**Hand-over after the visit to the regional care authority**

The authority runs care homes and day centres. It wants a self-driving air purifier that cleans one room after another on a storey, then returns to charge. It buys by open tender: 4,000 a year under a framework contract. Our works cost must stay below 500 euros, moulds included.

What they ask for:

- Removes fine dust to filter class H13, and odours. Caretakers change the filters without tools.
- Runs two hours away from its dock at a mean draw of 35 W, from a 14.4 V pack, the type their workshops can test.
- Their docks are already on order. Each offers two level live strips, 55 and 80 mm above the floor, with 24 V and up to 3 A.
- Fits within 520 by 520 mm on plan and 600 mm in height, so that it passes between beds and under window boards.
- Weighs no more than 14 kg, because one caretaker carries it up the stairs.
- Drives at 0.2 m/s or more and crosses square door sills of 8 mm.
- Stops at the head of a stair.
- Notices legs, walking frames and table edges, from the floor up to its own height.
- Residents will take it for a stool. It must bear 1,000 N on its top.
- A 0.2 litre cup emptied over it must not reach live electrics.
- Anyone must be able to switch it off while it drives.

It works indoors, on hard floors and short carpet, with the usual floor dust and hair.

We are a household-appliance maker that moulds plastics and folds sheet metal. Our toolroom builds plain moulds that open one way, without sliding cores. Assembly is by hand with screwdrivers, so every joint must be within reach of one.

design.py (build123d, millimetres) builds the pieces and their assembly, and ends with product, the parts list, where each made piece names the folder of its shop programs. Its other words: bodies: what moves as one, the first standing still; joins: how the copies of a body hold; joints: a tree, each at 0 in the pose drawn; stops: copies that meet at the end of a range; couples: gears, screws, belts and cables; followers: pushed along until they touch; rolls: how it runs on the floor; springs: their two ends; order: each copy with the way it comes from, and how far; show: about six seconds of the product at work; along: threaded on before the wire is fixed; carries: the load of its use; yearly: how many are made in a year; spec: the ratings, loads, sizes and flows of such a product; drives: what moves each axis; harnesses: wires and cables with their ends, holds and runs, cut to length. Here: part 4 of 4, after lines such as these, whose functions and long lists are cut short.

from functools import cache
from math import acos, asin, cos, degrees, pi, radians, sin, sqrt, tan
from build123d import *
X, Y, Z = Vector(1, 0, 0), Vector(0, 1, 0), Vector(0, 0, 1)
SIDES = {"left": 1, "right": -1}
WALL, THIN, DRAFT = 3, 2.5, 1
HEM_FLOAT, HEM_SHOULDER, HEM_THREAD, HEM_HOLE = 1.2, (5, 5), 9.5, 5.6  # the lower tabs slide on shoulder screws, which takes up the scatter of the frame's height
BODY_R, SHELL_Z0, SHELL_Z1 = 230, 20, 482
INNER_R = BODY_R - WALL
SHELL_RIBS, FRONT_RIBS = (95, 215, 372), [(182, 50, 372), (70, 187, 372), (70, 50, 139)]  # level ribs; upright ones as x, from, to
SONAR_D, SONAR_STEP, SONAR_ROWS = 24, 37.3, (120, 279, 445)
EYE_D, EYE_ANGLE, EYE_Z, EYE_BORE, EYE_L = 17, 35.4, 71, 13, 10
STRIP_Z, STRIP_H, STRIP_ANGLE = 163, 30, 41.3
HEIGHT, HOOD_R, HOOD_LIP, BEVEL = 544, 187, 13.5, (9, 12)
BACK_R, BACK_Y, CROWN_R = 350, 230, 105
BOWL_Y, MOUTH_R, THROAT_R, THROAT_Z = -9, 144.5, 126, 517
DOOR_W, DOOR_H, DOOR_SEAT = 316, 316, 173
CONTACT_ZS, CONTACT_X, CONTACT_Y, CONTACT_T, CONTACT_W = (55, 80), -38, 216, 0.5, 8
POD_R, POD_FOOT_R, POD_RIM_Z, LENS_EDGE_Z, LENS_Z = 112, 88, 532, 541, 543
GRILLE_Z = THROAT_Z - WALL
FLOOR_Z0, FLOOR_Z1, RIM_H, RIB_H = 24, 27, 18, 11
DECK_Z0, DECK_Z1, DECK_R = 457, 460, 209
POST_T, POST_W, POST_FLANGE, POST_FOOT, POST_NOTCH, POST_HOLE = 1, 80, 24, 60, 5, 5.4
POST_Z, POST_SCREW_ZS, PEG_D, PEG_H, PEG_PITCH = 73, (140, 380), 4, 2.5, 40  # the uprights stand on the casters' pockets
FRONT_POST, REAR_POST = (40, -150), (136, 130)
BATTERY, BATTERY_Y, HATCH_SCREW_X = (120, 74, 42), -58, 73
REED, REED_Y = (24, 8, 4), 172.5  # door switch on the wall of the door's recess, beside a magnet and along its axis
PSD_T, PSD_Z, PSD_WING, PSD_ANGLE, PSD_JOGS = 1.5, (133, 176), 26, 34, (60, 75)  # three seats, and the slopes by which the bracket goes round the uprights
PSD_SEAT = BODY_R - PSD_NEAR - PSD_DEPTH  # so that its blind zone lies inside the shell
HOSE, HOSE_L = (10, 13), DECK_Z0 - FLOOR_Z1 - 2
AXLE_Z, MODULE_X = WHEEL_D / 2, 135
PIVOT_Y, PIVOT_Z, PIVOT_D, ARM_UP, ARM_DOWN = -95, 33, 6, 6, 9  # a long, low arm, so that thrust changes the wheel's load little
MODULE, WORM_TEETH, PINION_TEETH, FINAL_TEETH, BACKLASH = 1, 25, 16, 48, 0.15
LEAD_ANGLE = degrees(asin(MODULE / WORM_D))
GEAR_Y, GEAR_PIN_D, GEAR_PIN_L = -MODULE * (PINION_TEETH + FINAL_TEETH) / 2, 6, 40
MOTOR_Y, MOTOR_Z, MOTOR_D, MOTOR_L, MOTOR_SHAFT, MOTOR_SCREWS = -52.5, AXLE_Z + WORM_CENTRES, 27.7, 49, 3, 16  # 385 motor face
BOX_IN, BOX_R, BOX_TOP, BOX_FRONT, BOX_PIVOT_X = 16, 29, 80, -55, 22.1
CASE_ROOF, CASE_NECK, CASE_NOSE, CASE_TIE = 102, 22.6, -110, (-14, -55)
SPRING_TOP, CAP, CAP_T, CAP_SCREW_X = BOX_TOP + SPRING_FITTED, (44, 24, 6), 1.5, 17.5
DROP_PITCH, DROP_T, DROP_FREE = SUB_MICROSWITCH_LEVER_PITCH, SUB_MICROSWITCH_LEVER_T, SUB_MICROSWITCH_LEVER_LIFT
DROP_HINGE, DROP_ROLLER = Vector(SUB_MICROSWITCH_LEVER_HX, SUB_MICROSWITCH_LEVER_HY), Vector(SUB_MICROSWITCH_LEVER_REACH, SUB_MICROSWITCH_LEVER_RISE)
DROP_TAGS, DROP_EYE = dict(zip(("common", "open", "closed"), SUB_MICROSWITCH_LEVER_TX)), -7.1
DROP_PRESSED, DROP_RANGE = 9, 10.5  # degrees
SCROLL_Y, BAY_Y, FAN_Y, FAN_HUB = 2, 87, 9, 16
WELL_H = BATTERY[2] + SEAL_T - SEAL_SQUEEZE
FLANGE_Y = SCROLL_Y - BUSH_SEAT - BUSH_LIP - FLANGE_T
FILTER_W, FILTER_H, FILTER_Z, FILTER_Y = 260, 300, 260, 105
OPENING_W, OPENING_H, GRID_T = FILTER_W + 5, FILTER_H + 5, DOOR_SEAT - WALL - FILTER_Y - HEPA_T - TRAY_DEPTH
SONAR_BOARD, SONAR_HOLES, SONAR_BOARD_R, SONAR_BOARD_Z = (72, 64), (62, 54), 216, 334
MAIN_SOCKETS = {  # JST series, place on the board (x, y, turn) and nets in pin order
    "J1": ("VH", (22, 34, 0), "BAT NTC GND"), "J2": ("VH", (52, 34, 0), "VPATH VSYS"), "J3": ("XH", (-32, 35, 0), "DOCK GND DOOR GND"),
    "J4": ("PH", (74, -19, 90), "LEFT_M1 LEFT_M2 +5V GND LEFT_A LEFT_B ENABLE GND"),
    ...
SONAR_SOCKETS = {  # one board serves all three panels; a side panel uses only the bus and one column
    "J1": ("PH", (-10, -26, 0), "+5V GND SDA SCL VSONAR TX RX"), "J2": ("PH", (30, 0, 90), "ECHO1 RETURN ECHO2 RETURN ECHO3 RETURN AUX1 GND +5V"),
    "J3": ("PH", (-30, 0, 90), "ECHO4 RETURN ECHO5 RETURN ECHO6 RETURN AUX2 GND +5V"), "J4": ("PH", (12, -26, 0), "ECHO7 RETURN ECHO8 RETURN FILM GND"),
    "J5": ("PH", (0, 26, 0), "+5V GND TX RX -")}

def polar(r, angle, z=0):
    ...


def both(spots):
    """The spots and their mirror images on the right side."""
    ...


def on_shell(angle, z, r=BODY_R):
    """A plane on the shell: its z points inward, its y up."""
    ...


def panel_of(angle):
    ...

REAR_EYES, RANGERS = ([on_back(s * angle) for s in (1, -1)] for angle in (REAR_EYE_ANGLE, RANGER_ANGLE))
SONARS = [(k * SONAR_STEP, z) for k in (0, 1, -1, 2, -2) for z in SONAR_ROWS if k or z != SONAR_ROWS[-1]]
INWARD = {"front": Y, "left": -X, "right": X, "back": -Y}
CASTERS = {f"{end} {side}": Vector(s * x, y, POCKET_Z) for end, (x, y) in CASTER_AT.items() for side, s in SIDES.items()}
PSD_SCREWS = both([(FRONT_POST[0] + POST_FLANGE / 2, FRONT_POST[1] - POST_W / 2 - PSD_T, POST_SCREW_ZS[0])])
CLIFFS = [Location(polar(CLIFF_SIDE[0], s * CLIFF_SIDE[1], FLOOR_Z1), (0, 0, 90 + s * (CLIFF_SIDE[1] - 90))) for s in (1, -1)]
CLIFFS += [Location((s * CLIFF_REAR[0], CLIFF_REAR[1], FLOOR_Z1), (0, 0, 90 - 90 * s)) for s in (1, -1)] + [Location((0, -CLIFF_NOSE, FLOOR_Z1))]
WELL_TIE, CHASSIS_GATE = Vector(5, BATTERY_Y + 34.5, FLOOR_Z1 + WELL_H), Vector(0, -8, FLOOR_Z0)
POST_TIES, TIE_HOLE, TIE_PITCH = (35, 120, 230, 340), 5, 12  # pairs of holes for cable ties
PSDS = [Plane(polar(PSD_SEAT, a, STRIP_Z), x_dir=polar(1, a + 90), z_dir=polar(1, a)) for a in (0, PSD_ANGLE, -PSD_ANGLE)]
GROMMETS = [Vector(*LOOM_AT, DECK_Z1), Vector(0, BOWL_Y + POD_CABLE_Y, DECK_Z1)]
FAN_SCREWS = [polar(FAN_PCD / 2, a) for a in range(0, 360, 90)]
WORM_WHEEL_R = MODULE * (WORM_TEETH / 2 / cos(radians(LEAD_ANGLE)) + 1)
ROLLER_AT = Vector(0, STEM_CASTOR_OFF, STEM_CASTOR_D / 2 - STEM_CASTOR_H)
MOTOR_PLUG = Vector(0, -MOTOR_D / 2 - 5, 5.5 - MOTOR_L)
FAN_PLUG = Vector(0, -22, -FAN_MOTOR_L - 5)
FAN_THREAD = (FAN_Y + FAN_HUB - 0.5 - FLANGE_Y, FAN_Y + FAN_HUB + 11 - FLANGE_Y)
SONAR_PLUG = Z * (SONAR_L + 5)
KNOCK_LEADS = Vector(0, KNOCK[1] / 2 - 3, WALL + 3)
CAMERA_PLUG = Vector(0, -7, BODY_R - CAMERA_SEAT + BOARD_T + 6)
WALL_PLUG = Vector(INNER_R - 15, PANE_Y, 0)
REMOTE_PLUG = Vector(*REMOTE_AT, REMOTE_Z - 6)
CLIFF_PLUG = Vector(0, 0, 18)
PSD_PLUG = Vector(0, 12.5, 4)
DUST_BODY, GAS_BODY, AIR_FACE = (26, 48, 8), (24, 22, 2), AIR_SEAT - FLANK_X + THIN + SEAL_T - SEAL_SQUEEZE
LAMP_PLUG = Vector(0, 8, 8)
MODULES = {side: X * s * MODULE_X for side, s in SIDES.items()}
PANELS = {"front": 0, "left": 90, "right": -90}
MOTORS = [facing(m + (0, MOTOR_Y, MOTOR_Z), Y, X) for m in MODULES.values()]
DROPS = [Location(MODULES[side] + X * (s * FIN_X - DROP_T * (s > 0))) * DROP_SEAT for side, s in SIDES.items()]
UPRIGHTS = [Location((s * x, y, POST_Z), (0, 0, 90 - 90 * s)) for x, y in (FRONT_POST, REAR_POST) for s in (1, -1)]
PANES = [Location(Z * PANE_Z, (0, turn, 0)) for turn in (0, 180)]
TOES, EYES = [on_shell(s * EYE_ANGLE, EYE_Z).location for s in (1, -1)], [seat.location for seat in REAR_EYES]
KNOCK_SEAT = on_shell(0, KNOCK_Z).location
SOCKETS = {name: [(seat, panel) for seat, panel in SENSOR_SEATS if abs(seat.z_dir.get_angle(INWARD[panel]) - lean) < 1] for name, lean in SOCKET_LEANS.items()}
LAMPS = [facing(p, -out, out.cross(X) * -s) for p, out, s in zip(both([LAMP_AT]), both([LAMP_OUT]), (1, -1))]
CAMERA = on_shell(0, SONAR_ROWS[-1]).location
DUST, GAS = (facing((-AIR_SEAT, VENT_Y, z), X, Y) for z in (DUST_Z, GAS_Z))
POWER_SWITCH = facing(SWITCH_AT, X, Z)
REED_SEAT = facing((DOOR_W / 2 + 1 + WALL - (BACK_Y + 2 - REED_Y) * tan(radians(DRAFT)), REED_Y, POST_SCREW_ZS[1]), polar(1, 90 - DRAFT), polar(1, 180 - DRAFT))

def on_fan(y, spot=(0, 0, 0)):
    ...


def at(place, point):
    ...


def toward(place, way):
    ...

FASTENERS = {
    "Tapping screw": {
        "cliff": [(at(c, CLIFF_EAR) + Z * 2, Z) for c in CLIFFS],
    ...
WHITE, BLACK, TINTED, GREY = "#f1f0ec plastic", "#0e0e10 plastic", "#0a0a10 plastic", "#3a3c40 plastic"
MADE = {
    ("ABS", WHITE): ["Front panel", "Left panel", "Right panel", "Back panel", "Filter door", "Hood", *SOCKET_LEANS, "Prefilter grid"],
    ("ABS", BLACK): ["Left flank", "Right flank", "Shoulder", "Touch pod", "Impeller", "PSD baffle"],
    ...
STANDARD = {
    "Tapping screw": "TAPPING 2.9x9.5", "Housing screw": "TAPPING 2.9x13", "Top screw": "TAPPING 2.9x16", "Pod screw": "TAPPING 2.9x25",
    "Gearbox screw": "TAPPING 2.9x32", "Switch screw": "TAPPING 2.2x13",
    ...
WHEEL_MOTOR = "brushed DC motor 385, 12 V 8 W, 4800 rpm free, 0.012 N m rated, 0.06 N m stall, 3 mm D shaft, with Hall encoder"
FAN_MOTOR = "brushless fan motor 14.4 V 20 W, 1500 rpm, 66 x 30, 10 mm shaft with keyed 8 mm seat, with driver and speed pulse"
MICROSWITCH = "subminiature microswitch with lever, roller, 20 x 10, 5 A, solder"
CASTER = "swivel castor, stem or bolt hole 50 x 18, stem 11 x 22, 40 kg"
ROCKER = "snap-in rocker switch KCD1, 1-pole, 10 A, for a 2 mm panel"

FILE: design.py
UNITS = {  # as sold, material, finish, grams
    "Wheel motor": (WHEEL_MOTOR, "steel", "zinc steel", 88), "Wheel motor shaft": (WHEEL_MOTOR, "steel", "steel", 3),
    "Fan motor": (FAN_MOTOR, "aluminium and copper", "aluminium", 300), "Fan shaft": (FAN_MOTOR, "steel", "steel", 21),
    "Drop switch": (MICROSWITCH, "pbt", BLACK, 1.3), "Drop lever": (MICROSWITCH, "stainless steel 301", "stainless steel", 0.25),
    "Drop terminals": (MICROSWITCH, "brass", "silver-plated", 0.28),
    "Power switch": (ROCKER, "pa66", BLACK, 3), "Power rocker": (ROCKER, "pa66", BLACK, 1),
    "Caster head": (CASTER, "zinc steel", "zinc steel", 43), "Caster fork": (CASTER, "zinc steel", "zinc steel", 57), "Caster roller": (CASTER, "rubber", "grey", 32),
    "Battery": ("lithium-ion battery pack 4S3P 14.4 V 6 Ah with protection circuit and thermistor", "cells in ABS", "#27508f plastic", 680),
    "Ultrasonic sensor": ("ultrasonic transducer 40 kHz, 24 mm mesh face, in damping sleeve, with JST PH socket", "aluminium", "#77766f paint", 7),
    "Rear ranger": ("ultrasonic ranger module 5 V 0.05 W, 24 mm mesh face, one-wire trigger and echo, with JST PH socket", "aluminium", "#77766f paint", 10),
    "Camera": ("vision camera module 5 V 0.8 W with 23 mm dome, own processor and frame memory, reports landmarks by UART", "glass and ABS", "chrome", 16),
    "Guide lamp": ("blue LED lamp module 5 V 0.07 W, 4 mm lens, with resistor and socket", "PC", "#3848ff plastic", 1),
    "Dock receiver": ("infrared beacon receiver 5 V, 13 mm barrel, with leads", "ABS", BLACK, 3),
    "Toe sensor": ("infrared reflective proximity sensor 5 V 0.1 W, 0 to 150 mm, wide beam, 13 mm round, with leads", "ABS", BLACK, 3),
    "Knock sensor": ("piezo film contact sensor 13 x 25, self-adhesive, with leads", "PVDF on polyester", "#b9bcc0 plastic", 0.5),
    "Remote receiver": ("infrared remote receiver 5 V, 9 mm panel eye", "PC", TINTED, 3),
    "Wall sensor": ("infrared distance sensor module 5 V, 19 x 29", "ABS", BLACK, 5),
    "Cliff sensor": ("infrared reflective floor sensor module 5 V", "ABS", BLACK, 4),
    "PSD sensor": ("PSD distance sensor GP2Y0A41SK, 40 to 300 mm, 5 V 0.06 W", "ABS", BLACK, 4),
    "Dust sensor": ("laser dust sensor 5 V 0.4 W, 48 x 26, self-aspirating, inlet and outlet in one face, pulse output", "ABS", BLACK, 26),
    "Gas sensor": ("metal-oxide gas sensor module 5 V 0.2 W", "ABS", GREY, 6),
    "Door switch": ("reed switch in a flat self-adhesive case, 0.5 A, with leads", "ABS", WHITE, 3),
    "HEPA filter": ("HEPA H13 pleated air filter 260 x 300 x 35 with two pull tabs", "filter paper in a card frame", "white", 330),
    "Carbon filter": ("activated carbon honeycomb air filter 252 x 292 x 15 over its foam edge band", "carbon in card", "black", 450),
    "Antibacterial filter": ("antibacterial air filter fleece 252 x 292 x 5", "felt", "#7fb6a0 felt", 45),
    "Medium filter": ("medium air filter fleece 252 x 292 x 5", "felt", "white felt", 45),
    "Prefilter mesh": ("washable woven air filter mesh 252 x 292", "nylon", "#4a4a4c plastic", 8),
    "Motor bush": ("anti-vibration rubber grommet, bore 7, groove 10 x 1.5", "rubber", "black rubber", 0.6),
    "Cable grommet": ("cable grommet, bore 11, groove 16 x 3", "rubber", "black rubber", 1.7),
    "Bush washer": ("large washer 3.2 x 12 x 0.8", "steel", "zinc steel", 0.7),
    "Plenum grommet": ("cable grommet, bore 4, groove 12 x 3", "rubber", "black rubber", 1.3),
    "Hem screw": ("thread-forming shoulder screw 2.9 x 9.5, shoulder 5 x 5, pan head 8", "steel", "zinc steel", 1.9),
    "Drain hose": (f"silicone hose {HOSE[0]} x {HOSE[1]}, {HOSE_L} long", "silicone", "white rubber", 27),
    "Thumb screw": ("knurled thumb screw M4 x 10, with collar, head 16 x 9.5", "steel", "zinc steel", 9),
}
THREADS = {
    "Wheel motor": [{"male": False, "d": 2.5, "pitch": 0.45, "from": p, "to": p - Z * 4} for p in both([X * MOTOR_SCREWS / 2])],
    "Fan motor": [{"male": False, "d": 4, "pitch": 0.7, "from": p, "to": p - Z * 6} for p in FAN_SCREWS],
    "Fan shaft": [{"male": True, "d": 6, "pitch": 1, "from": Z * FAN_THREAD[0], "to": Z * FAN_THREAD[1]}],
    "Hem screw": [{"male": True, "d": 2.9, "pitch": -1.1, "from": (0, 0, 0), "to": -Z * HEM_THREAD}],
    "Thumb screw": [{"male": True, "d": 4, "pitch": 0.7, "from": (0, 0, 0), "to": -Z * 10}],
}
PIECES = {name: {"folder": name.lower().replace(" ", "_"), "material": material, "finish": finish} for (material, finish), names in MADE.items() for name in names}
PIECES |= {name: {"bought": size} for name, size in STANDARD.items()}
PIECES |= {name: dict(zip(("bought", "material", "finish", "grams"), unit)) for name, unit in UNITS.items()}
for name, threads in THREADS.items():
    PIECES[name]["threads"] = threads
PIECES["Drain hose"]["tube"] = HOSE[1]
PIECES["Top screw"]["finish"] = "blackened steel"
PIECES["Charging contact"]["flexible"] = True  # drawn at rest; the dock presses each in by up to 3 mm, with 2 N


def copies(name, *numbers):
    return [f"{name}-{n}" for n in numbers]


def numbered(n, *names):
    return [f"{name}-{n}" for name in names]


def fasteners(kind, group):
    """The copies of one group, each with the way its head faces."""
    listed = [(key, out) for key, seats in FASTENERS[kind].items() for p, out in seats]
    return [(f"{kind}-{n}", out) for n, (key, out) in enumerate(listed, 1) if key == group]


# Bodies, joints and joins

BODIES = {"frame": ["Chassis-1"], "fan": numbered(1, "Fan shaft", "Fan hub", "Impeller", "Fan washer", "Fan nut"), "rocker": ["Power rocker-1"]}
JOINTS = [{"name": "fan", "type": "hinge", "on": "frame", "moves": "fan", "at": on_fan(FLANGE_Y).position, "axis": Y},
          {"name": "power", "type": "hinge", "on": "frame", "moves": "rocker", "at": at(POWER_SWITCH, Z), "axis": toward(POWER_SWITCH, Y),
           "range": [0, 20], "holds_by": ["Power switch-1", "Power rocker-1"]}]
DRIVES = [{"joint": "fan", "by": ["Fan motor-1", "Fan shaft-1"], "rated": 0.1, "peak": 0.15, "speed": 1500 * 6}]
JOINS = [["Strip window-1", "Front panel-1", "glue"], ["Remote receiver-1", "Hood-1", "glue"],
         ["Outlet seal-1", "Deck-1", "glue"], ["Filter seal-1", "HEPA filter-1", "glue"], ["Prefilter mesh-1", "Prefilter grid-1", "glue"],
         ["Power switch-1", "Left flank-1", "snap"], ["Door switch-1", "Back panel-1", "glue"], ["Impeller-1", "Fan hub-1", "overmould"],
         ["Shaft seal-1", "Fan flange-1", "glue"], ["Battery pad-1", "Chassis-1", "glue"], ["Knock sensor-1", "Front panel-1", "glue"],
         ["Drain hose-1", "Chassis-1", "press"], ["Drain hose-1", "Deck-1", "press"]]
JOINS += [[*numbered(n, "PSD baffle", "PSD sensor"), "glue"] for n in (1, 2, 3)]
JOINS += [[f"Port seal-{n}", f"{sensor} sensor-1", "glue"] for n, sensor in enumerate(("Dust", "Dust", "Gas"), 1)]
STOPS, COUPLES, SPRINGS, FOLLOWERS = [], [], [], []
for n, (screw, out) in enumerate(fasteners("Frame screw", "back"), 1):
    JOINS += [[f"Door magnet-{n}", "Filter door-1", "glue"], [f"Door magnet-{n}", screw, "magnet"]]
for k in range(len(UPRIGHTS)):  # the sheet flows into each nut's undercut as it is pressed in
    JOINS += [[nut, f"Upright-{k + 1}", "press"] for nut, out in fasteners("Clinch nut", k)]
for n, (side, m) in enumerate(MODULES.items(), 1):
    arm, wheel, gear, rotor, lever = (f"{side} {body}" for body in ("arm", "wheel", "gear", "rotor", "lever"))
    case, outer_half, inner_half = f"{side.title()} wheel case-1", f"Gearbox {('base', 'lid')[n - 1]}-{n}", f"Gearbox {('lid', 'base')[n - 1]}-{n}"
    BODIES |= {arm: numbered(n, "Gearbox base", "Gearbox lid", "Wheel motor", "Motor plate", "Gear pin", "Worm bearing outer") + copies("Bearing outer", 2 * n - 1, 2 * n)
               + [screw for kind in ("Gearbox screw", "Motor screw") for screw, out in fasteners(kind, side)],
               wheel: numbered(n, "Axle", "Final gear", "Wheel hub", "Tyre", "Shaft clip") + copies("Bearing inner", 2 * n - 1, 2 * n),
               gear: [f"Compound gear-{n}"], rotor: numbered(n, "Wheel motor shaft", "Worm", "Set screw", "Worm bearing inner", "Worm clip"), lever: [f"Drop lever-{n}"]}
    JOINTS += [{"name": arm, "type": "hinge", "on": "frame", "moves": arm, "at": m + (0, PIVOT_Y, PIVOT_Z), "axis": X, "range": [-ARM_DOWN, ARM_UP], "lifted": True},
               {"name": wheel, "type": "hinge", "on": arm, "moves": wheel, "at": m + Z * AXLE_Z, "axis": X},
               {"name": gear, "type": "hinge", "on": arm, "moves": gear, "at": m + (0, GEAR_Y, AXLE_Z), "axis": X},
               {"name": rotor, "type": "hinge", "on": arm, "moves": rotor, "at": m + (0, MOTOR_Y, MOTOR_Z), "axis": Y},
               {"name": lever, "type": "hinge", "on": "frame", "moves": lever, "at": at(DROPS[n - 1], DROP_HINGE + Z * DROP_T / 2),
                "axis": toward(DROPS[n - 1], -Z), "range": [-DROP_PRESSED, DROP_RANGE - DROP_PRESSED]}]
    STOPS += [{"joint": arm, "at": ARM_UP, "between": [inner_half, case]}, {"joint": arm, "at": -ARM_DOWN, "between": [outer_half, "Chassis-1"]}]
    COUPLES += [{"follows": gear, "drive": wheel, "ratio": -FINAL_TEETH / PINION_TEETH, "between": numbered(n, "Compound gear", "Final gear")},
                {"follows": rotor, "drive": gear, "ratio": WORM_TEETH, "between": numbered(n, "Worm", "Compound gear")}]
    SPRINGS.append({"copy": f"Suspension spring-{n}", "from": [arm, m + Z * BOX_TOP], "to": ["frame", m + Z * SPRING_TOP]})
    FOLLOWERS.append({"joint": lever, "between": [f"Drop lever-{n}", outer_half], "toward": -1})
    # 0.012 N m x 75 x 0.48 efficiency, greased; the driver's current limit sets the peak; 3840 rpm under that load, to which the encoders hold the motor, gives 51 rpm, 0.24 m/s.
    DRIVES.append({"joint": wheel, "by": numbered(n, "Wheel motor", "Wheel motor shaft"), "rated": 0.43, "peak": 1.25, "speed": 51 * 6})
    JOINS += [[*numbered(n, "Tyre", "Wheel hub"), "overmould"],
              [f"Side window-{n}", f"{side.title()} panel-1", "glue"], [*numbered(n, "Wall sensor", "Side window"), "glue"],
              [f"Round window-{n}", "Front panel-1", "glue"], [f"Round window-{n + 2}", "Back panel-1", "glue"],
              [*numbered(n, "Toe sensor", "Round window"), "glue"], [f"Dock receiver-{n}", f"Round window-{n + 2}", "glue"],
              [f"{side.title()} light guide-1", f"{side.title()} flank-1", "glue"], [f"Guide lamp-{n}", f"{side.title()} flank-1", "glue"]]
for n, (corner, c) in enumerate(CASTERS.items(), 1):
    fork, roller = f"{corner} caster", f"{corner} roller"
    BODIES |= {fork: [f"Caster fork-{n}"], roller: [f"Caster roller-{n}"]}
    JOINTS += [{"name": fork, "type": "hinge", "on": "frame", "moves": fork, "at": c, "axis": Z},
               {"name": roller, "type": "hinge", "on": fork, "moves": roller, "at": c + ROLLER_AT, "axis": X}]
    JOINS.append([f"Caster head-{n}", "Chassis-1", "press"])  # by hand; the spring ring in the stem's groove grips the socket


# Order of assembly

def put(names, way=None, travel=30):
    step = {"put": [names] if isinstance(names, str) else names}
    return step | ({"from": way, "travel": travel} if way is not None else {})


def drive(kind, group, travel=14):
    """One step for each side from which a group of fasteners goes in."""
    sides = {}
    for name, out in fasteners(kind, group):
        sides.setdefault(tuple(round(v, 6) + 0 for v in out), []).append(name)
    return [put(names, way, travel) for way, names in sides.items()]


def hang(panels):
    return drive("Housing screw", panels) + drive("Hem screw", panels, 18)


def group(name, *steps):
    return {"group": name, "steps": list(steps)}


def module_steps(n, side):
    """The gears go one by one into the inboard half, which lies open side up; the compound gear screws itself under the worm.
    Worm, teeth and pin get 2 g of synthetic PTFE grease for plastics, NLGI 2, before the box is shut."""
    out, rings = X * SIDES[side], ("Bearing outer", "Bearing inner")
    halves = [(f"Gearbox lid-{n}", numbered(2 * n, *rings)), (f"Gearbox base-{n}", numbered(2 * n - 1, *rings))]
    (inboard, inboard_bearing), (outboard, outboard_bearing) = halves[::SIDES[side]]
    helix = {"lead": 2 * pi * (WORM_WHEEL_R - MODULE) / tan(radians(LEAD_ANGLE)), "at": MODULES[side] + (0, GEAR_Y, AXLE_Z)}
    return [group(f"{side} motor", put(numbered(n, "Wheel motor", "Wheel motor shaft")), put(f"Motor plate-{n}", Y, 35), *drive("Motor screw", side, 35),
                  put(f"Worm-{n}", Y), put(f"Set screw-{n}", Z, 10), put(numbered(n, "Worm bearing outer", "Worm bearing inner"), Y, 15), put(f"Worm clip-{n}", Z, 10)),
            group(f"{side} axle", put(f"Axle-{n}"), put(f"Final gear-{n}", out, 50)),
            group(f"{side} cover", put(outboard), put(outboard_bearing, -out)),
            group(f"{side} wheel", put(f"Wheel hub-{n}"), {"put": [f"Tyre-{n}"], "in_place": "poured"}),  # injected round the hub
            group(f"{side} arm", put(inboard), put(inboard_bearing, out), put(f"Gear pin-{n}", out), put(f"@{side} motor", out, 60), put(f"Compound gear-{n}", out, 40) | helix,
                  put(f"@{side} axle", out, 60), put(f"@{side} cover", out, 60), *drive("Gearbox screw", side, 35),
                  put(f"@{side} wheel", out), put(f"Shaft clip-{n}") | {"path": [-Z * 12, out * 15]}),
            group(f"{side} module", put(f"{side.title()} wheel case-1"), put(numbered(n, "Drop switch", "Drop terminals", "Drop lever"), -out), *drive("Switch screw", side),
                  put(f"@{side} arm", -Z, 100), put(f"Pivot pin-{n}", out, 60), put(f"Pivot clip-{n}", Z, 15))]


def flank_steps(n, side):
    inward = toward(LAMPS[n - 1], Z)
    return [put(f"{side.title()} flank-1"), put(f"{side.title()} light guide-1", -inward), put(f"Guide lamp-{n}", inward, 15)]


def eye_steps(name, seats, windows):
    return [put(copy, toward(seat, Z)) for n, (seat, window) in enumerate(zip(seats, windows), 1) for copy in (f"Round window-{window}", f"{name}-{n}")]


def socket_steps(panel):
    steps = [put(f"{name}-{n}", seat.z_dir, 25) for name, seats in SOCKETS.items() for n, (seat, owner) in enumerate(seats, 1) if owner == panel]
    return steps + drive("Tapping screw", f"{panel} sockets")


def sonar_steps(panel):
    steps = [put(f"Ultrasonic sensor-{n}", -polar(1, a), 20) for n, (a, z) in enumerate(SONARS, 1) if panel_of(a) == panel]
    return steps + [*socket_steps(panel), put(f"Sonar board-{list(PANELS).index(panel) + 1}", INWARD[panel]), *drive("Tapping screw", f"{panel} board")]


ORDER = [
    *module_steps(1, "left"), *module_steps(2, "right"),
    *[group(f"upright {k + 1}", put(f"Upright-{k + 1}"), *drive("Clinch nut", k, 10)) for k in range(len(UPRIGHTS))],
    group("fan motor", put("Fan flange-1"), put(copies("Motor bush", 1, 2, 3, 4), Y, 10), put(["Fan motor-1", "Fan shaft-1"], -Y, 45), *drive("Fan screw", "fan"),
          put("Shaft seal-1", Y, 45)),
    group("impeller", put("Fan hub-1"), put("Impeller-1", Y)),  # moulded round its hub, and balanced by shaving its rims
    group("blower", put("Scroll-1"), put("@fan motor", -Y, 45), put(copies("Bush washer", 1, 2, 3, 4), -Y), *drive("Tapping screw", "bushes"),
          put("@impeller", Y, 90), put("Fan washer-1", Y, 70), put("Fan nut-1", Y, 70), put("Filter bay-1", Y), *drive("Housing screw", "scroll")),
    group("ranging", put("PSD bracket-1"), *[put(f"PSD sensor-{n}", seat.z_dir) for n, seat in enumerate(PSDS, 1)],
          *drive("Sensor screw", "psd"), *drive("Sensor nut", "psd"), *[put(f"PSD baffle-{n}", seat.z_dir) for n, seat in enumerate(PSDS, 1)]),
    group("deck", put("Deck-1"), put("Outlet seal-1", -Z), put(["Cable grommet-1", "Plenum grommet-1"], -Z, 10), put(copies("Light board", 1, 2), Z), *drive("Tapping screw", "lights")),
    group("back", put("Back panel-1"), put(copies("Charging contact", 1, 2), -Y), *drive("Tapping screw", "contacts"), *eye_steps("Dock receiver", EYES, (3, 4)),
          *[put(f"Rear ranger-{n}", seat.z_dir) for n, seat in enumerate(RANGERS, 1)], *socket_steps("back"), put("Door switch-1", X - Y * 2)),
    group("dust", put("Dust sensor-1"), put(copies("Port seal", 1, 2), -X)), group("gas", put("Gas sensor-1"), put("Port seal-3", -X)),
    group("left flank", *flank_steps(1, "left"), put(["Power switch-1", "Power rocker-1"], X)),
    group("right flank", *flank_steps(2, "right"), put(["@dust", "@gas"], X), *drive("Tapping screw", "air")),
    *[group(f"{side} panel", put(f"{side.title()} panel-1"), put(f"Side window-{n}", -X * s), put(f"Wall sensor-{n}", -X * s), *sonar_steps(side))
      for n, (side, s) in enumerate(SIDES.items(), 1)],
    group("front panel", put("Front panel-1"), put("Strip window-1", Y), put("Camera-1", Y), *drive("Tapping screw", "camera"), *sonar_steps("front"),
          put("Knock sensor-1", Y), *eye_steps("Toe sensor", TOES, (1, 2))),
    group("hood", put("Hood-1"), put("Remote receiver-1", -Z)),
    group("pod", put("Outlet grille-1"), put("Touch pod-1", Z), put("Touch board-1", Z), put("Touch lens-1", Z), *drive("Pod screw", "pod", 30)),
    group("hepa", put("HEPA filter-1"), put("Filter seal-1", -Y)),
    group("prefilter", put("Prefilter grid-1"), *[put(f"{layer}-1", -Y, 40) for layer in ("Prefilter mesh", "Medium filter", "Antibacterial filter", "Carbon filter")]),
    group("door", put("Filter door-1"), put(copies("Door magnet", 1, 2, 3, 4), -Y)),
    put("Chassis-1"), put(["@left module", "@right module"], Z, 60), *drive("Housing screw", "cases"),
    put(copies("Suspension spring", 1, 2), Z, 50), put(copies("Spring cap", 1, 2), Z), *drive("Housing screw", "caps"),  # with the wheels hanging, the springs press with 12 N
    put(copies("Cliff sensor", 1, 2, 3, 4, 5), Z), *drive("Tapping screw", "cliff"), put("Main board-1", Z), *drive("Tapping screw", "main board"),
    put("Gutter-1", Z, 80), *drive("Housing screw", "gutter"),
    put("Battery pad-1", -Z, 55), put("Battery-1", -Z, 55), put("Battery hatch-1", -Z), *drive("Housing screw", "hatch"),
    put(["@upright 3", "@upright 4"], Z), *drive("Frame screw", "rear feet"), put("@blower", Z, 380), *drive("Frame screw", "bay"),
    put(["@upright 1", "@upright 2"], Z), *drive("Frame screw", "front feet"), put("@ranging", -Y, 40), *drive("Frame screw", "psd"),
    *[put(numbered(n + 1, "Caster head", "Caster fork", "Caster roller"), -Z, 70) for n in range(len(CASTERS))],
    put("Drain hose-1", Z), put("@deck", Z), *drive("Frame screw", "deck"),
    put("@left flank", X, 50), put("@right flank", -X, 50), *hang("flanks"),
    put("@back", Y, 70), *drive("Frame screw", "back"), *hang("back"),
    put("@left panel", X, 60), put("@right panel", -X, 60), *hang("sides"), put("@front panel", -Y, 140), *hang("front"),
    put("Shoulder-1", Z, 60), put("Collar-1", Z, 60), *drive("Top screw", "collar"), put("@hood", Z, 110), put("@pod", Z, 40), *drive("Top screw", "grille", 45),
    put("@hepa", Y, 140), put("@prefilter") | {"turn": {"at": (0, DOOR_SEAT - WALL, FILTER_Z - OPENING_H / 2), "axis": X, "angle": -15}, "path": [Z * 4, Y * 130]},
    put(copies("Thumb screw", 1, 2), Y, 20), put("@door", Y, 130),
]


# Wiring
# Rails: the dock's 24 V, 3 A, comes by the Back harness; it feeds the charger (16.6 V, 1.5 A) and, beside it, a 17.7 V converter that carries the robot while it is docked.
#   That converter and the battery's 14.4 V, fused at 5 A, meet through two diodes ahead of the power switch. Behind the switch lie both wheel drivers,
#   the fan (fused at 2 A), the sonar bridges (0.5 A) and the 5 V converter (1.5 A); 3.3 V, 0.2 A stays on the main board.
# Wheel motors and their encoders: two DRV8870 bridges, limited to 1.65 A, each with a shunt that the controller reads and a 0.75 A PTC, and two timer inputs,
#   by the Wheel harnesses. The drop switches, on the same harnesses, make both bridges short their motors. There are no other brakes.
# Power switch: by the Switch harness; it cuts wheels and fan, docked or not, and is the robot's stop.
# Fan: its own driver, by the Fan harness; the door switch (Back harness) stops it.
# Cliff, PSD, dust and gas sensors, rear rangers and rear dock receivers: inputs of the main board, by the Cliff, Ranging, Air and Rear harnesses.
# Ultrasonic, toe, knock and wall sensors and camera: by the Column and Camera harnesses to their panel's sonar board, and on by its Bus.
# Touch board, collar lights, guide lamps and remote receiver: by the Top harness.
# The last run to each panel is left long, so that it can be plugged in before the panel shuts;
# the battery's is long enough to draw the pack out of its hatch and unplug it there.

WIRE_COLOURS = ("white", "yellow", "green", "blue", "orange", "violet", "grey", "brown", "pink")
MAIN, EYE_LEADS = "Main board-1", ((0, EYE_BORE / 2 - 0.1, EYE_L - 1.5), Y)


def plug(copy, pins, place, mouth, out, row=X, series="PH"):
    return {"on": copy, "by": f"JST {series} {pins}", "at": at(place, mouth), "out": toward(place, out), "row": toward(place, row), "keyed": f"label {copy}"}, pins


def leads(copy, count, place, root, out, row=X):
    return {"on": copy, "by": "lead", "at": at(place, root), "out": toward(place, out), "row": toward(place, row), "pitch": 1.3}, count


def terminal(copy, by, spot, out):
    return {"on": copy, "by": by, "at": spot, "out": out}, 1


def header(board, pins, **words):
    return {"board": board, "ref": "J1", **words}, pins


def tape(copy, spot, along):
    return {"by": "tape", "on": copy, "at": spot, "along": along}


def post_tie(k, row, off):
    return {"tie": f"Upright-{k + 1}", "at": at(UPRIGHTS[k], (off, 0, POST_TIES[row])), "along": Z}


def on_well(x, y, off):
    return tape("Chassis-1", (x, y, FLOOR_Z1 + WELL_H + off), Y)


def on_floor(x, y, along=Y):
    return tape("Chassis-1", (x, y, FLOOR_Z1 + 1.1), along)


def sleeved(*via):
    return {"via": list(via), "cover": "sleeve"}


def harness(name, after, board, ref, ends, holds, runs, size="AWG28", amps=0.1, special=None):
    """A harness from one header of a board, whose pins go to the ends in turn; special gives single pins another size and current."""
    nets = (MAIN_SOCKETS if board == MAIN else SONAR_SOCKETS)[ref][2].split()
    far = [f"{key}.{n + 1}" for key, (end, pins) in ends.items() for n in range(pins)]
    wires = []
    for n, (net, pin) in enumerate(zip(nets, far), 1):
        gauge, load = (special or {}).get(n, (size, amps))
        colour = "black" if net == "GND" else "red" if net in ("+5V", "BAT", "VPATH", "VFAN", "DOCK") else WIRE_COLOURS[(n - 1) % len(WIRE_COLOURS)]
        wires.append([net, f"board.{n}", pin, f"{gauge} {colour}", load])
    return {"name": name, "after": after, "holds": holds, "runs": runs, "wires": wires,
            "ends": {"board": {"board": board, "ref": ref, "keyed": f"label {ref}"}} | {key: end for key, (end, pins) in ends.items()}}


def wheel_harness(n, side):
    s, case, roof = SIDES[side], f"{side.title()} wheel case-1", CASE_ROOF + THIN + 1.8
    tags = {key: terminal(f"Drop terminals-{n}", "solder", at(DROPS[n - 1], (DROP_TAGS[key], DROP_EYE, DROP_T / 2 - s * 1.6)), -X * s) for key in ("closed", "common")}
    return harness(f"{side.title()} wheel", f"Pivot clip-{n}", MAIN, f"J{3 + n}", {"motor": plug(f"Wheel motor-{n}", 6, MOTORS[n - 1], MOTOR_PLUG, -Y)} | tags,
                   {"roof": tape(case, (s * 110, 5, roof), Y), "tie": {"tie": case, "at": (s * (MODULE_X + CASE_TIE[0]), CASE_TIE[1], roof), "along": Y}},
                   [["board", 100, (s * 85, 25, 105), "roof"], ["roof", 65, (s * 112, -25, 108), "tie"], ["tie", 95, (s * 126, -85, 128), "motor"],
                    ["roof", 75, (s * 110, -28, 128), "closed"], ["roof", 60, (s * 110, -20, 122), "common"]],
                   "AWG28 flex", special=dict.fromkeys((1, 2), ("AWG26 flex", 0.9)))


def cliff_harness(n, ref, holds, run):
    return harness(f"Cliff {n}", MAIN, MAIN, ref, {"sensor": plug(f"Cliff sensor-{n}", 3, CLIFFS[n - 1], CLIFF_PLUG, Z)}, holds, [["board", *run, "sensor"]])


def side_bus(n, side):
    s = SIDES[side]
    return harness(f"{side.title()} bus", "@deck", MAIN, f"J{13 + n}", {"panel": header(f"Sonar board-{n + 1}", 5)},
                   {"roof": tape(f"{side.title()} wheel case-1", (s * 135, 38, CASE_ROOF + THIN + 1.7), X), "bay": tape("Filter bay-1", (s * 166, BAY_Y - 2, 190), Z)},
                   [["board", 115, (s * 95, 40, 111), "roof"], ["roof", 120, "bay"], sleeved("bay", 215, (s * 182, 60, 260), (s * 170, -25, 290), "panel")], "AWG26")

def sonar_ends(angle):
    return {f"s{SONAR_ROWS.index(z) + 1}": plug(f"Ultrasonic sensor-{n}", 2, on_shell(a, z).location, SONAR_PLUG, Z) for n, (a, z) in enumerate(SONARS, 1) if a == angle}


def column_harness(n, side, front):
    """A column's three ultrasonic sensors and the infrared eye beside it."""
    s = SIDES[side]
    angle = s * SONAR_STEP * (1 if front else 2)
    panel, beside = f"{panel_of(angle).title()} panel-1", angle + s * 9
    spots = {"high": (angle - s * 9 if front else beside, 405), "middle": (beside, 295), "low": (beside, 185)}
    holds = {key: tape(panel, polar(INNER_R - 1.5, a, z), Z) for key, (a, z) in spots.items()}
    runs = [["high", 65, "s3"], ["middle", 70, "s2"], ["middle", 115, polar(INNER_R - 9, beside, SHELL_RIBS[1]), "low"], ["low", 90, "s1"]]
    if front:
        holds["across"] = tape(panel, polar(INNER_R - 1.5, s * 24, SONAR_BOARD_Z), polar(1, s * 24 + 90))
        runs += [["board", 125, "high"], ["board", 85, "across"], ["across", 115, polar(INNER_R - 3, angle, SONAR_BOARD_Z - 4), "middle"], ["low", 125, polar(INNER_R - 10, angle + s * 3, SHELL_RIBS[0] + 3), "eye"]]
        ends = sonar_ends(angle) | {"eye": leads(f"Toe sensor-{n}", 3, TOES[n - 1], *EYE_LEADS)}
        return harness(f"Front {side} column", "Toe sensor-2", "Sonar board-1", f"J{4 - n}", ends, holds, runs)
    runs += [["board", 90, "high"], ["board", 70, "middle"], ["low", 70, "eye"]]
    ends = sonar_ends(angle) | {"eye": plug(f"Wall sensor-{n}", 3, PANES[n - 1], WALL_PLUG, -X, Y)}
    return harness(f"{side.title()} column", f"Sonar board-{n + 1}", f"Sonar board-{n + 1}", f"J{n + 1}", ends, holds, runs)


def flank_way(s):
    """From the main board behind a wheel case and over the rear caster's pocket into the upright's channel: the holds, and the run."""
    holds = {"floor": tape("Chassis-1", (s * 118, 61, FLOOR_Z1 + 2), X), "post": post_tie(2 + (s < 0), 0, POST_T + 2)}
    return holds, ["board", 95, (s * 82, 61, 66), "floor", 150, (s * 150, 72, 50), (s * 169, 92, 72), (s * 152, 116, 84), "post"]


def under_recess(x, y, along, off=0):
    return tape("Back panel-1", (x, y, RECESS_Z - off), along)


def round_plenum(angle, off=0):
    return polar(THROAT_R + 3.9 + off, angle, 482) + Y * BOWL_Y


RECESS_X, RECESS_Z = DOOR_W / 2 + WALL + 1.2, FILTER_Z - DOOR_H / 2 - WALL - 1.3
HARNESSES = [
    harness("Battery", "Battery hatch-1", MAIN, "J1", {"pack": plug("Battery-1", 3, Location((0, BATTERY_Y, FLOOR_Z0)), Z * (BATTERY[2] + 8), Z, series="VH")},
            {"well": {"tie": "Chassis-1", "at": WELL_TIE + Z * 2, "along": Y}},
            [["board", 110, (14, 25, 78), "well"], ["well", 140, (12, -83, 95), (4, -74, 122), "pack"]], "AWG20", 3, {2: ("AWG22", 0.01)}),
    harness("Switch", "@deck", MAIN, "J2", {key: terminal("Power switch-1", "spade 4.8", at(POWER_SWITCH, (x, 0, -13)), -X) for key, x in (("in", 0), ("out", 7))},
            flank_way(1)[0] | {f"post{row}": post_tie(2, row, POST_T + 2) for row in (1, 2)},
            [flank_way(1)[1], ["post", 87, "post1", 112, "post2"], ["post2", 143, (145, 108, 360), "in"], ["post2", 150, (145, 156, 365), "out"]], "AWG20", 3),
    harness("Rear", "Door switch-1", MAIN, "J18",
            {key: plug(f"Rear ranger-{n}", 3, RANGERS[n - 1].location, SONAR_PLUG, Z) if "ranger" in key else leads(f"Dock receiver-{n}", 3, EYES[n - 1], *EYE_LEADS)
             for key, n in (("ranger1", 1), ("eye1", 1), ("eye2", 2), ("ranger2", 2))},
            {"gather": under_recess(20, 178, Y, 0.8), "left": under_recess(48, 212, X, 0.6), "right": under_recess(-48, 212, X, 0.6)},
            [sleeved("board", 180, (40, 100, 76), (45, 130, 48), (10, 145, 55), "gather"), ["gather", 50, "left"], ["gather", 90, (0, 210, 93), "right"],
             *[[side, 50, (s * 72, 212, 88), f"eye{n}"] for n, (side, s) in enumerate(SIDES.items(), 1)],
             *[[side, 70, (s * 76, 188, 86), f"ranger{n}"] for n, (side, s) in enumerate(SIDES.items(), 1)]]),
    harness("Back", "Door switch-1", MAIN, "J3",
            {key: terminal(f"Charging contact-{n}", "solder", (CONTACT_X - 4.8, CONTACT_Y - CONTACT_T, CONTACT_ZS[n - 1]), -Y) for key, n in (("plus", 2), ("minus", 1))}
            | {"door": leads("Door switch-1", 2, REED_SEAT, (-REED[0] / 2, 0, REED[2] / 2), -X, Y)},
            {"gather": under_recess(-48, 178, Y, 0.8), "under": under_recess(60, 196, X), "corner": under_recess(135, 180, X),
             "side": tape("Back panel-1", (RECESS_X, DOOR_SEAT + 3, 222), Z), "high": tape("Back panel-1", (RECESS_X, DOOR_SEAT + 3, 325), Z)},
            [sleeved("board", 190, (-38, 85, 76), (-40, 130, 45), "gather"), ["gather", 48, "plus"], ["gather", 68, "minus"], ["gather", 125, (-20, 200, 93), "under"],
             ["under", 80, "corner"], ["corner", 150, (162, 177, 102), "side"], ["side", 105, "high", 80, "door"]], "AWG26", special=dict.fromkeys((1, 2), ("AWG22", 2.6))),
    *[wheel_harness(n, side) for n, side in enumerate(SIDES, 1)],
    *[cliff_harness(n, f"J{5 + n}", {"floor": on_floor(s * 96, -62), "pocket": tape("Chassis-1", (s * 119, -132, POST_Z + 1.1), X)},
                    [90, (s * 85, -30, 58), "floor", 120, (s * 98, -108, 84), "pocket", 100, (s * 170, -122, 68)]) for n, s in enumerate(SIDES.values(), 1)],
    *[cliff_harness(n, f"J{5 + n}", {"pocket": tape("Chassis-1", (s * 127, 130, POST_Z + 1.1), Y)},
                    [125, (s * 116, 72, 82), "pocket", 95, (s * 120, 184, 76), (s * 112, 190, 62)]) for n, s in enumerate(SIDES.values(), 3)],
    cliff_harness(5, "J17", {"well": on_well(36, -56, 1.1), "floor": on_floor(4, -175)}, [76, (30, -18, 78), "well", 149, (20, -102, 75), "floor", 55]),
    harness("Fan", "@blower", MAIN, "J11", {"motor": plug("Fan motor-1", 4, on_fan(FLANGE_Y), FAN_PLUG, -Z)}, {"scroll": tape("Scroll-1", (-8, SCROLL_Y - 1.7, 175), Z)},
            [["board", 130, "scroll"], ["scroll", 120, (-4, -52, 232), "motor"]], special=dict.fromkeys((1, 2), ("AWG24", 1.4))),
    harness("Ranging", "@ranging", MAIN, "J10", {f"psd{n}": plug(f"PSD sensor-{n}", 3, seat.location, PSD_PLUG, Y) for n, seat in enumerate(PSDS, 1)},
            {"well": on_well(45, -65, 1.7), "post": post_tie(0, 0, -1.8), "bracket": tape("PSD bracket-1", (0, PSD_T + 1.7 - PSD_SEAT, 168), Z)}
            | {side: tape(f"Upright-{n}", (s * (FRONT_POST[0] + 7), PSD_SCREWS[0].Y, PSD_Z[1] + 20), X) for n, (side, s) in enumerate(SIDES.items(), 1)},
            [["board", 75, (40, -25, 77), "well"], ["well", 110, (33, -125, 80), "post"], ["post", 85, "bracket"], ["bracket", 55, (8, -172, 198), "psd1"],
             *[["bracket", 70, (s * 20, -190, 195), side, 105, (s * 68, -198, 200), (s * 90, -175, 204), f"psd{n}"] for n, (side, s) in enumerate(SIDES.items(), 2)]]),
    harness("Air", "@deck", MAIN, "J12",
            {key: plug(f"{key.title()} sensor-1", 4, seat, (0, -6, body[2] + 6), Z) for key, seat, body in (("dust", DUST, DUST_BODY), ("gas", GAS, GAS_BODY))},
            flank_way(-1)[0] | {"high": post_tie(3, 1, POST_T + 1.4)},
            [flank_way(-1)[1], ["post", 87, "high", 115, (-146, 120, 245), "dust"], ["post", 135, (-146, 158, 160), "gas"]]),
    harness("Front bus", "@deck", MAIN, "J13", {"panel": header("Sonar board-1", 7)},
            {"well": on_well(28, -90, 1.7), "low": post_tie(0, 1, -1.8), "high": post_tie(0, 2, -1.8)},
            [["board", 105, (22, -30, 80), "well"], ["well", 145, (28, -120, 110), "low"], ["low", 112, "high"], ["high", 150, (22, -140, 345), "panel"]], "AWG26", 0.2),
    *[side_bus(n, side) for n, side in enumerate(SIDES, 1)],
    harness("Top", "@deck", MAIN, "J16",
            {"touch": header("Touch board-1", 4, fitted_in_place=True), "left": header("Light board-1", 2), "right": header("Light board-2", 2)}
            | {f"lamp{n}": plug(f"Guide lamp-{n}", 2, seat, LAMP_PLUG, Y) for n, seat in enumerate(LAMPS, 1)} | {"remote": plug("Remote receiver-1", 3, Location(), REMOTE_PLUG, -Z)},
            {f"post{row}": post_tie(1, row, -3) for row in range(len(POST_TIES))} | {f"at{a}": tape("Deck-1", round_plenum(a, 0.3), polar(1, a + 90)) for a in (-100, -50, 50, 100, 150)}
            | {"well": on_well(-42, -65, 2.6), "deck": tape("Deck-1", (-10, -95, DECK_Z0 - 1.4), Y), "wall": tape("Deck-1", round_plenum(0, 1) + Z * 4, Z),
               "plenum": {"by": "Plenum grommet-1", "at": GROMMETS[1] - Z * WALL / 2, "along": Z}},
            [["board", 75, (-38, -25, 78), "well"], ["well", 110, (-32, -125, 80), "post0", 87, "post1", 112, "post2", 112, "post3", 95, "deck"],
             ["deck", 55, (-4, -70, 442), "plenum", 112, (30, -70, 490), "touch"],
             ["post3", 110, GROMMETS[0] - Z * 15, GROMMETS[0] + Z * 4, "wall"], ["wall", 110, (45, -145, 516), "left"], ["wall", 110, (-45, -145, 516), "right"],
             *[["wall", 130, round_plenum(s * 10, 3) + Z * 16, round_plenum(s * 30, 2), f"at{s * 50}", 120, round_plenum(s * 75, 1), f"at{s * 100}",
                135, (s * 135, 85, 480), f"lamp{n}"] for n, s in enumerate(SIDES.values(), 1)],
             ["at100", 120, round_plenum(125, 1), "at150", 150, (0, 150, 475), "remote"]], "AWG26", 0.2),
    *[column_harness(n, side, front) for front in (True, False) for n, side in enumerate(SIDES, 1)],
    harness("Middle column", "Toe sensor-2", "Sonar board-1", "J4", sonar_ends(0) | {"film": leads("Knock sensor-1", 2, KNOCK_SEAT, KNOCK_LEADS, Z)},
            {key: tape("Front panel-1", polar(INNER_R - 1.3, -12, z), Z) for key, z in (("low", 198), ("foot", 125))},
            [["board", 55, "s2"], ["board", 135, polar(INNER_R - 12, -11, SHELL_RIBS[1] + 5), "low"], ["low", 120, polar(INNER_R - 12, -12, STRIP_Z), "s1"],
             ["low", 80, polar(INNER_R - 5, -12, STRIP_Z), "foot"], ["foot", 85, polar(INNER_R - 14, -9, SHELL_RIBS[0]), "film"]]),
    harness("Camera", "Toe sensor-2", "Sonar board-1", "J5", {"camera": plug("Camera-1", 4, CAMERA, CAMERA_PLUG, Z)}, {}, [["board", 100, (0, -192, 400), "camera"]]),
]

product = {
    "name": "Mobile air purifier robot",
    "yearly": 4000,
    "pieces": PIECES,
    "bodies": BODIES,
    "joins": JOINS,
    "joints": JOINTS,
    "stops": STOPS,
    "couples": COUPLES,
    "followers": FOLLOWERS,
    "springs": SPRINGS,
    "drives": DRIVES,
    "rolls": {"along": -Y, "wheels": [["left wheel", "Tyre-1"], ["right wheel", "Tyre-2"]] + [[f"{corner} roller", f"Caster roller-{n}"] for n, corner in enumerate(CASTERS, 1)]},
    "carries": [{"on": ["Touch lens-1"], "newtons": 1000}],  # a person who takes it for a stool
    "harnesses": HARNESSES,
    "order": ORDER,
    "show": [{"light": True, "seconds": 0.5},
             {"move": {"roll": 300, "fan": 1440}, "seconds": 1.6},
             {"move": {"fan": 3600}, "seconds": 1.1, "steady": True},
             {"move": {"roll": 250, "fan": 4320} | {f"{corner} caster": 180 for corner in CASTERS}, "seconds": 0.6},
             {"move": {"roll": 0, "fan": 6120}, "seconds": 2.5}],
    "spec": {"size": [2 * BODY_R, BODY_R + BACK_Y, HEIGHT], "grams": 12000, "volts": 14.4, "watts": 35, "run_hours": 2,
             "flows": [{"of": "air", "in": [0, DOOR_SEAT + 20, FILTER_Z], "out": [0, BOWL_Y - POD_R, GRILLE_Z - 8]}]},
}
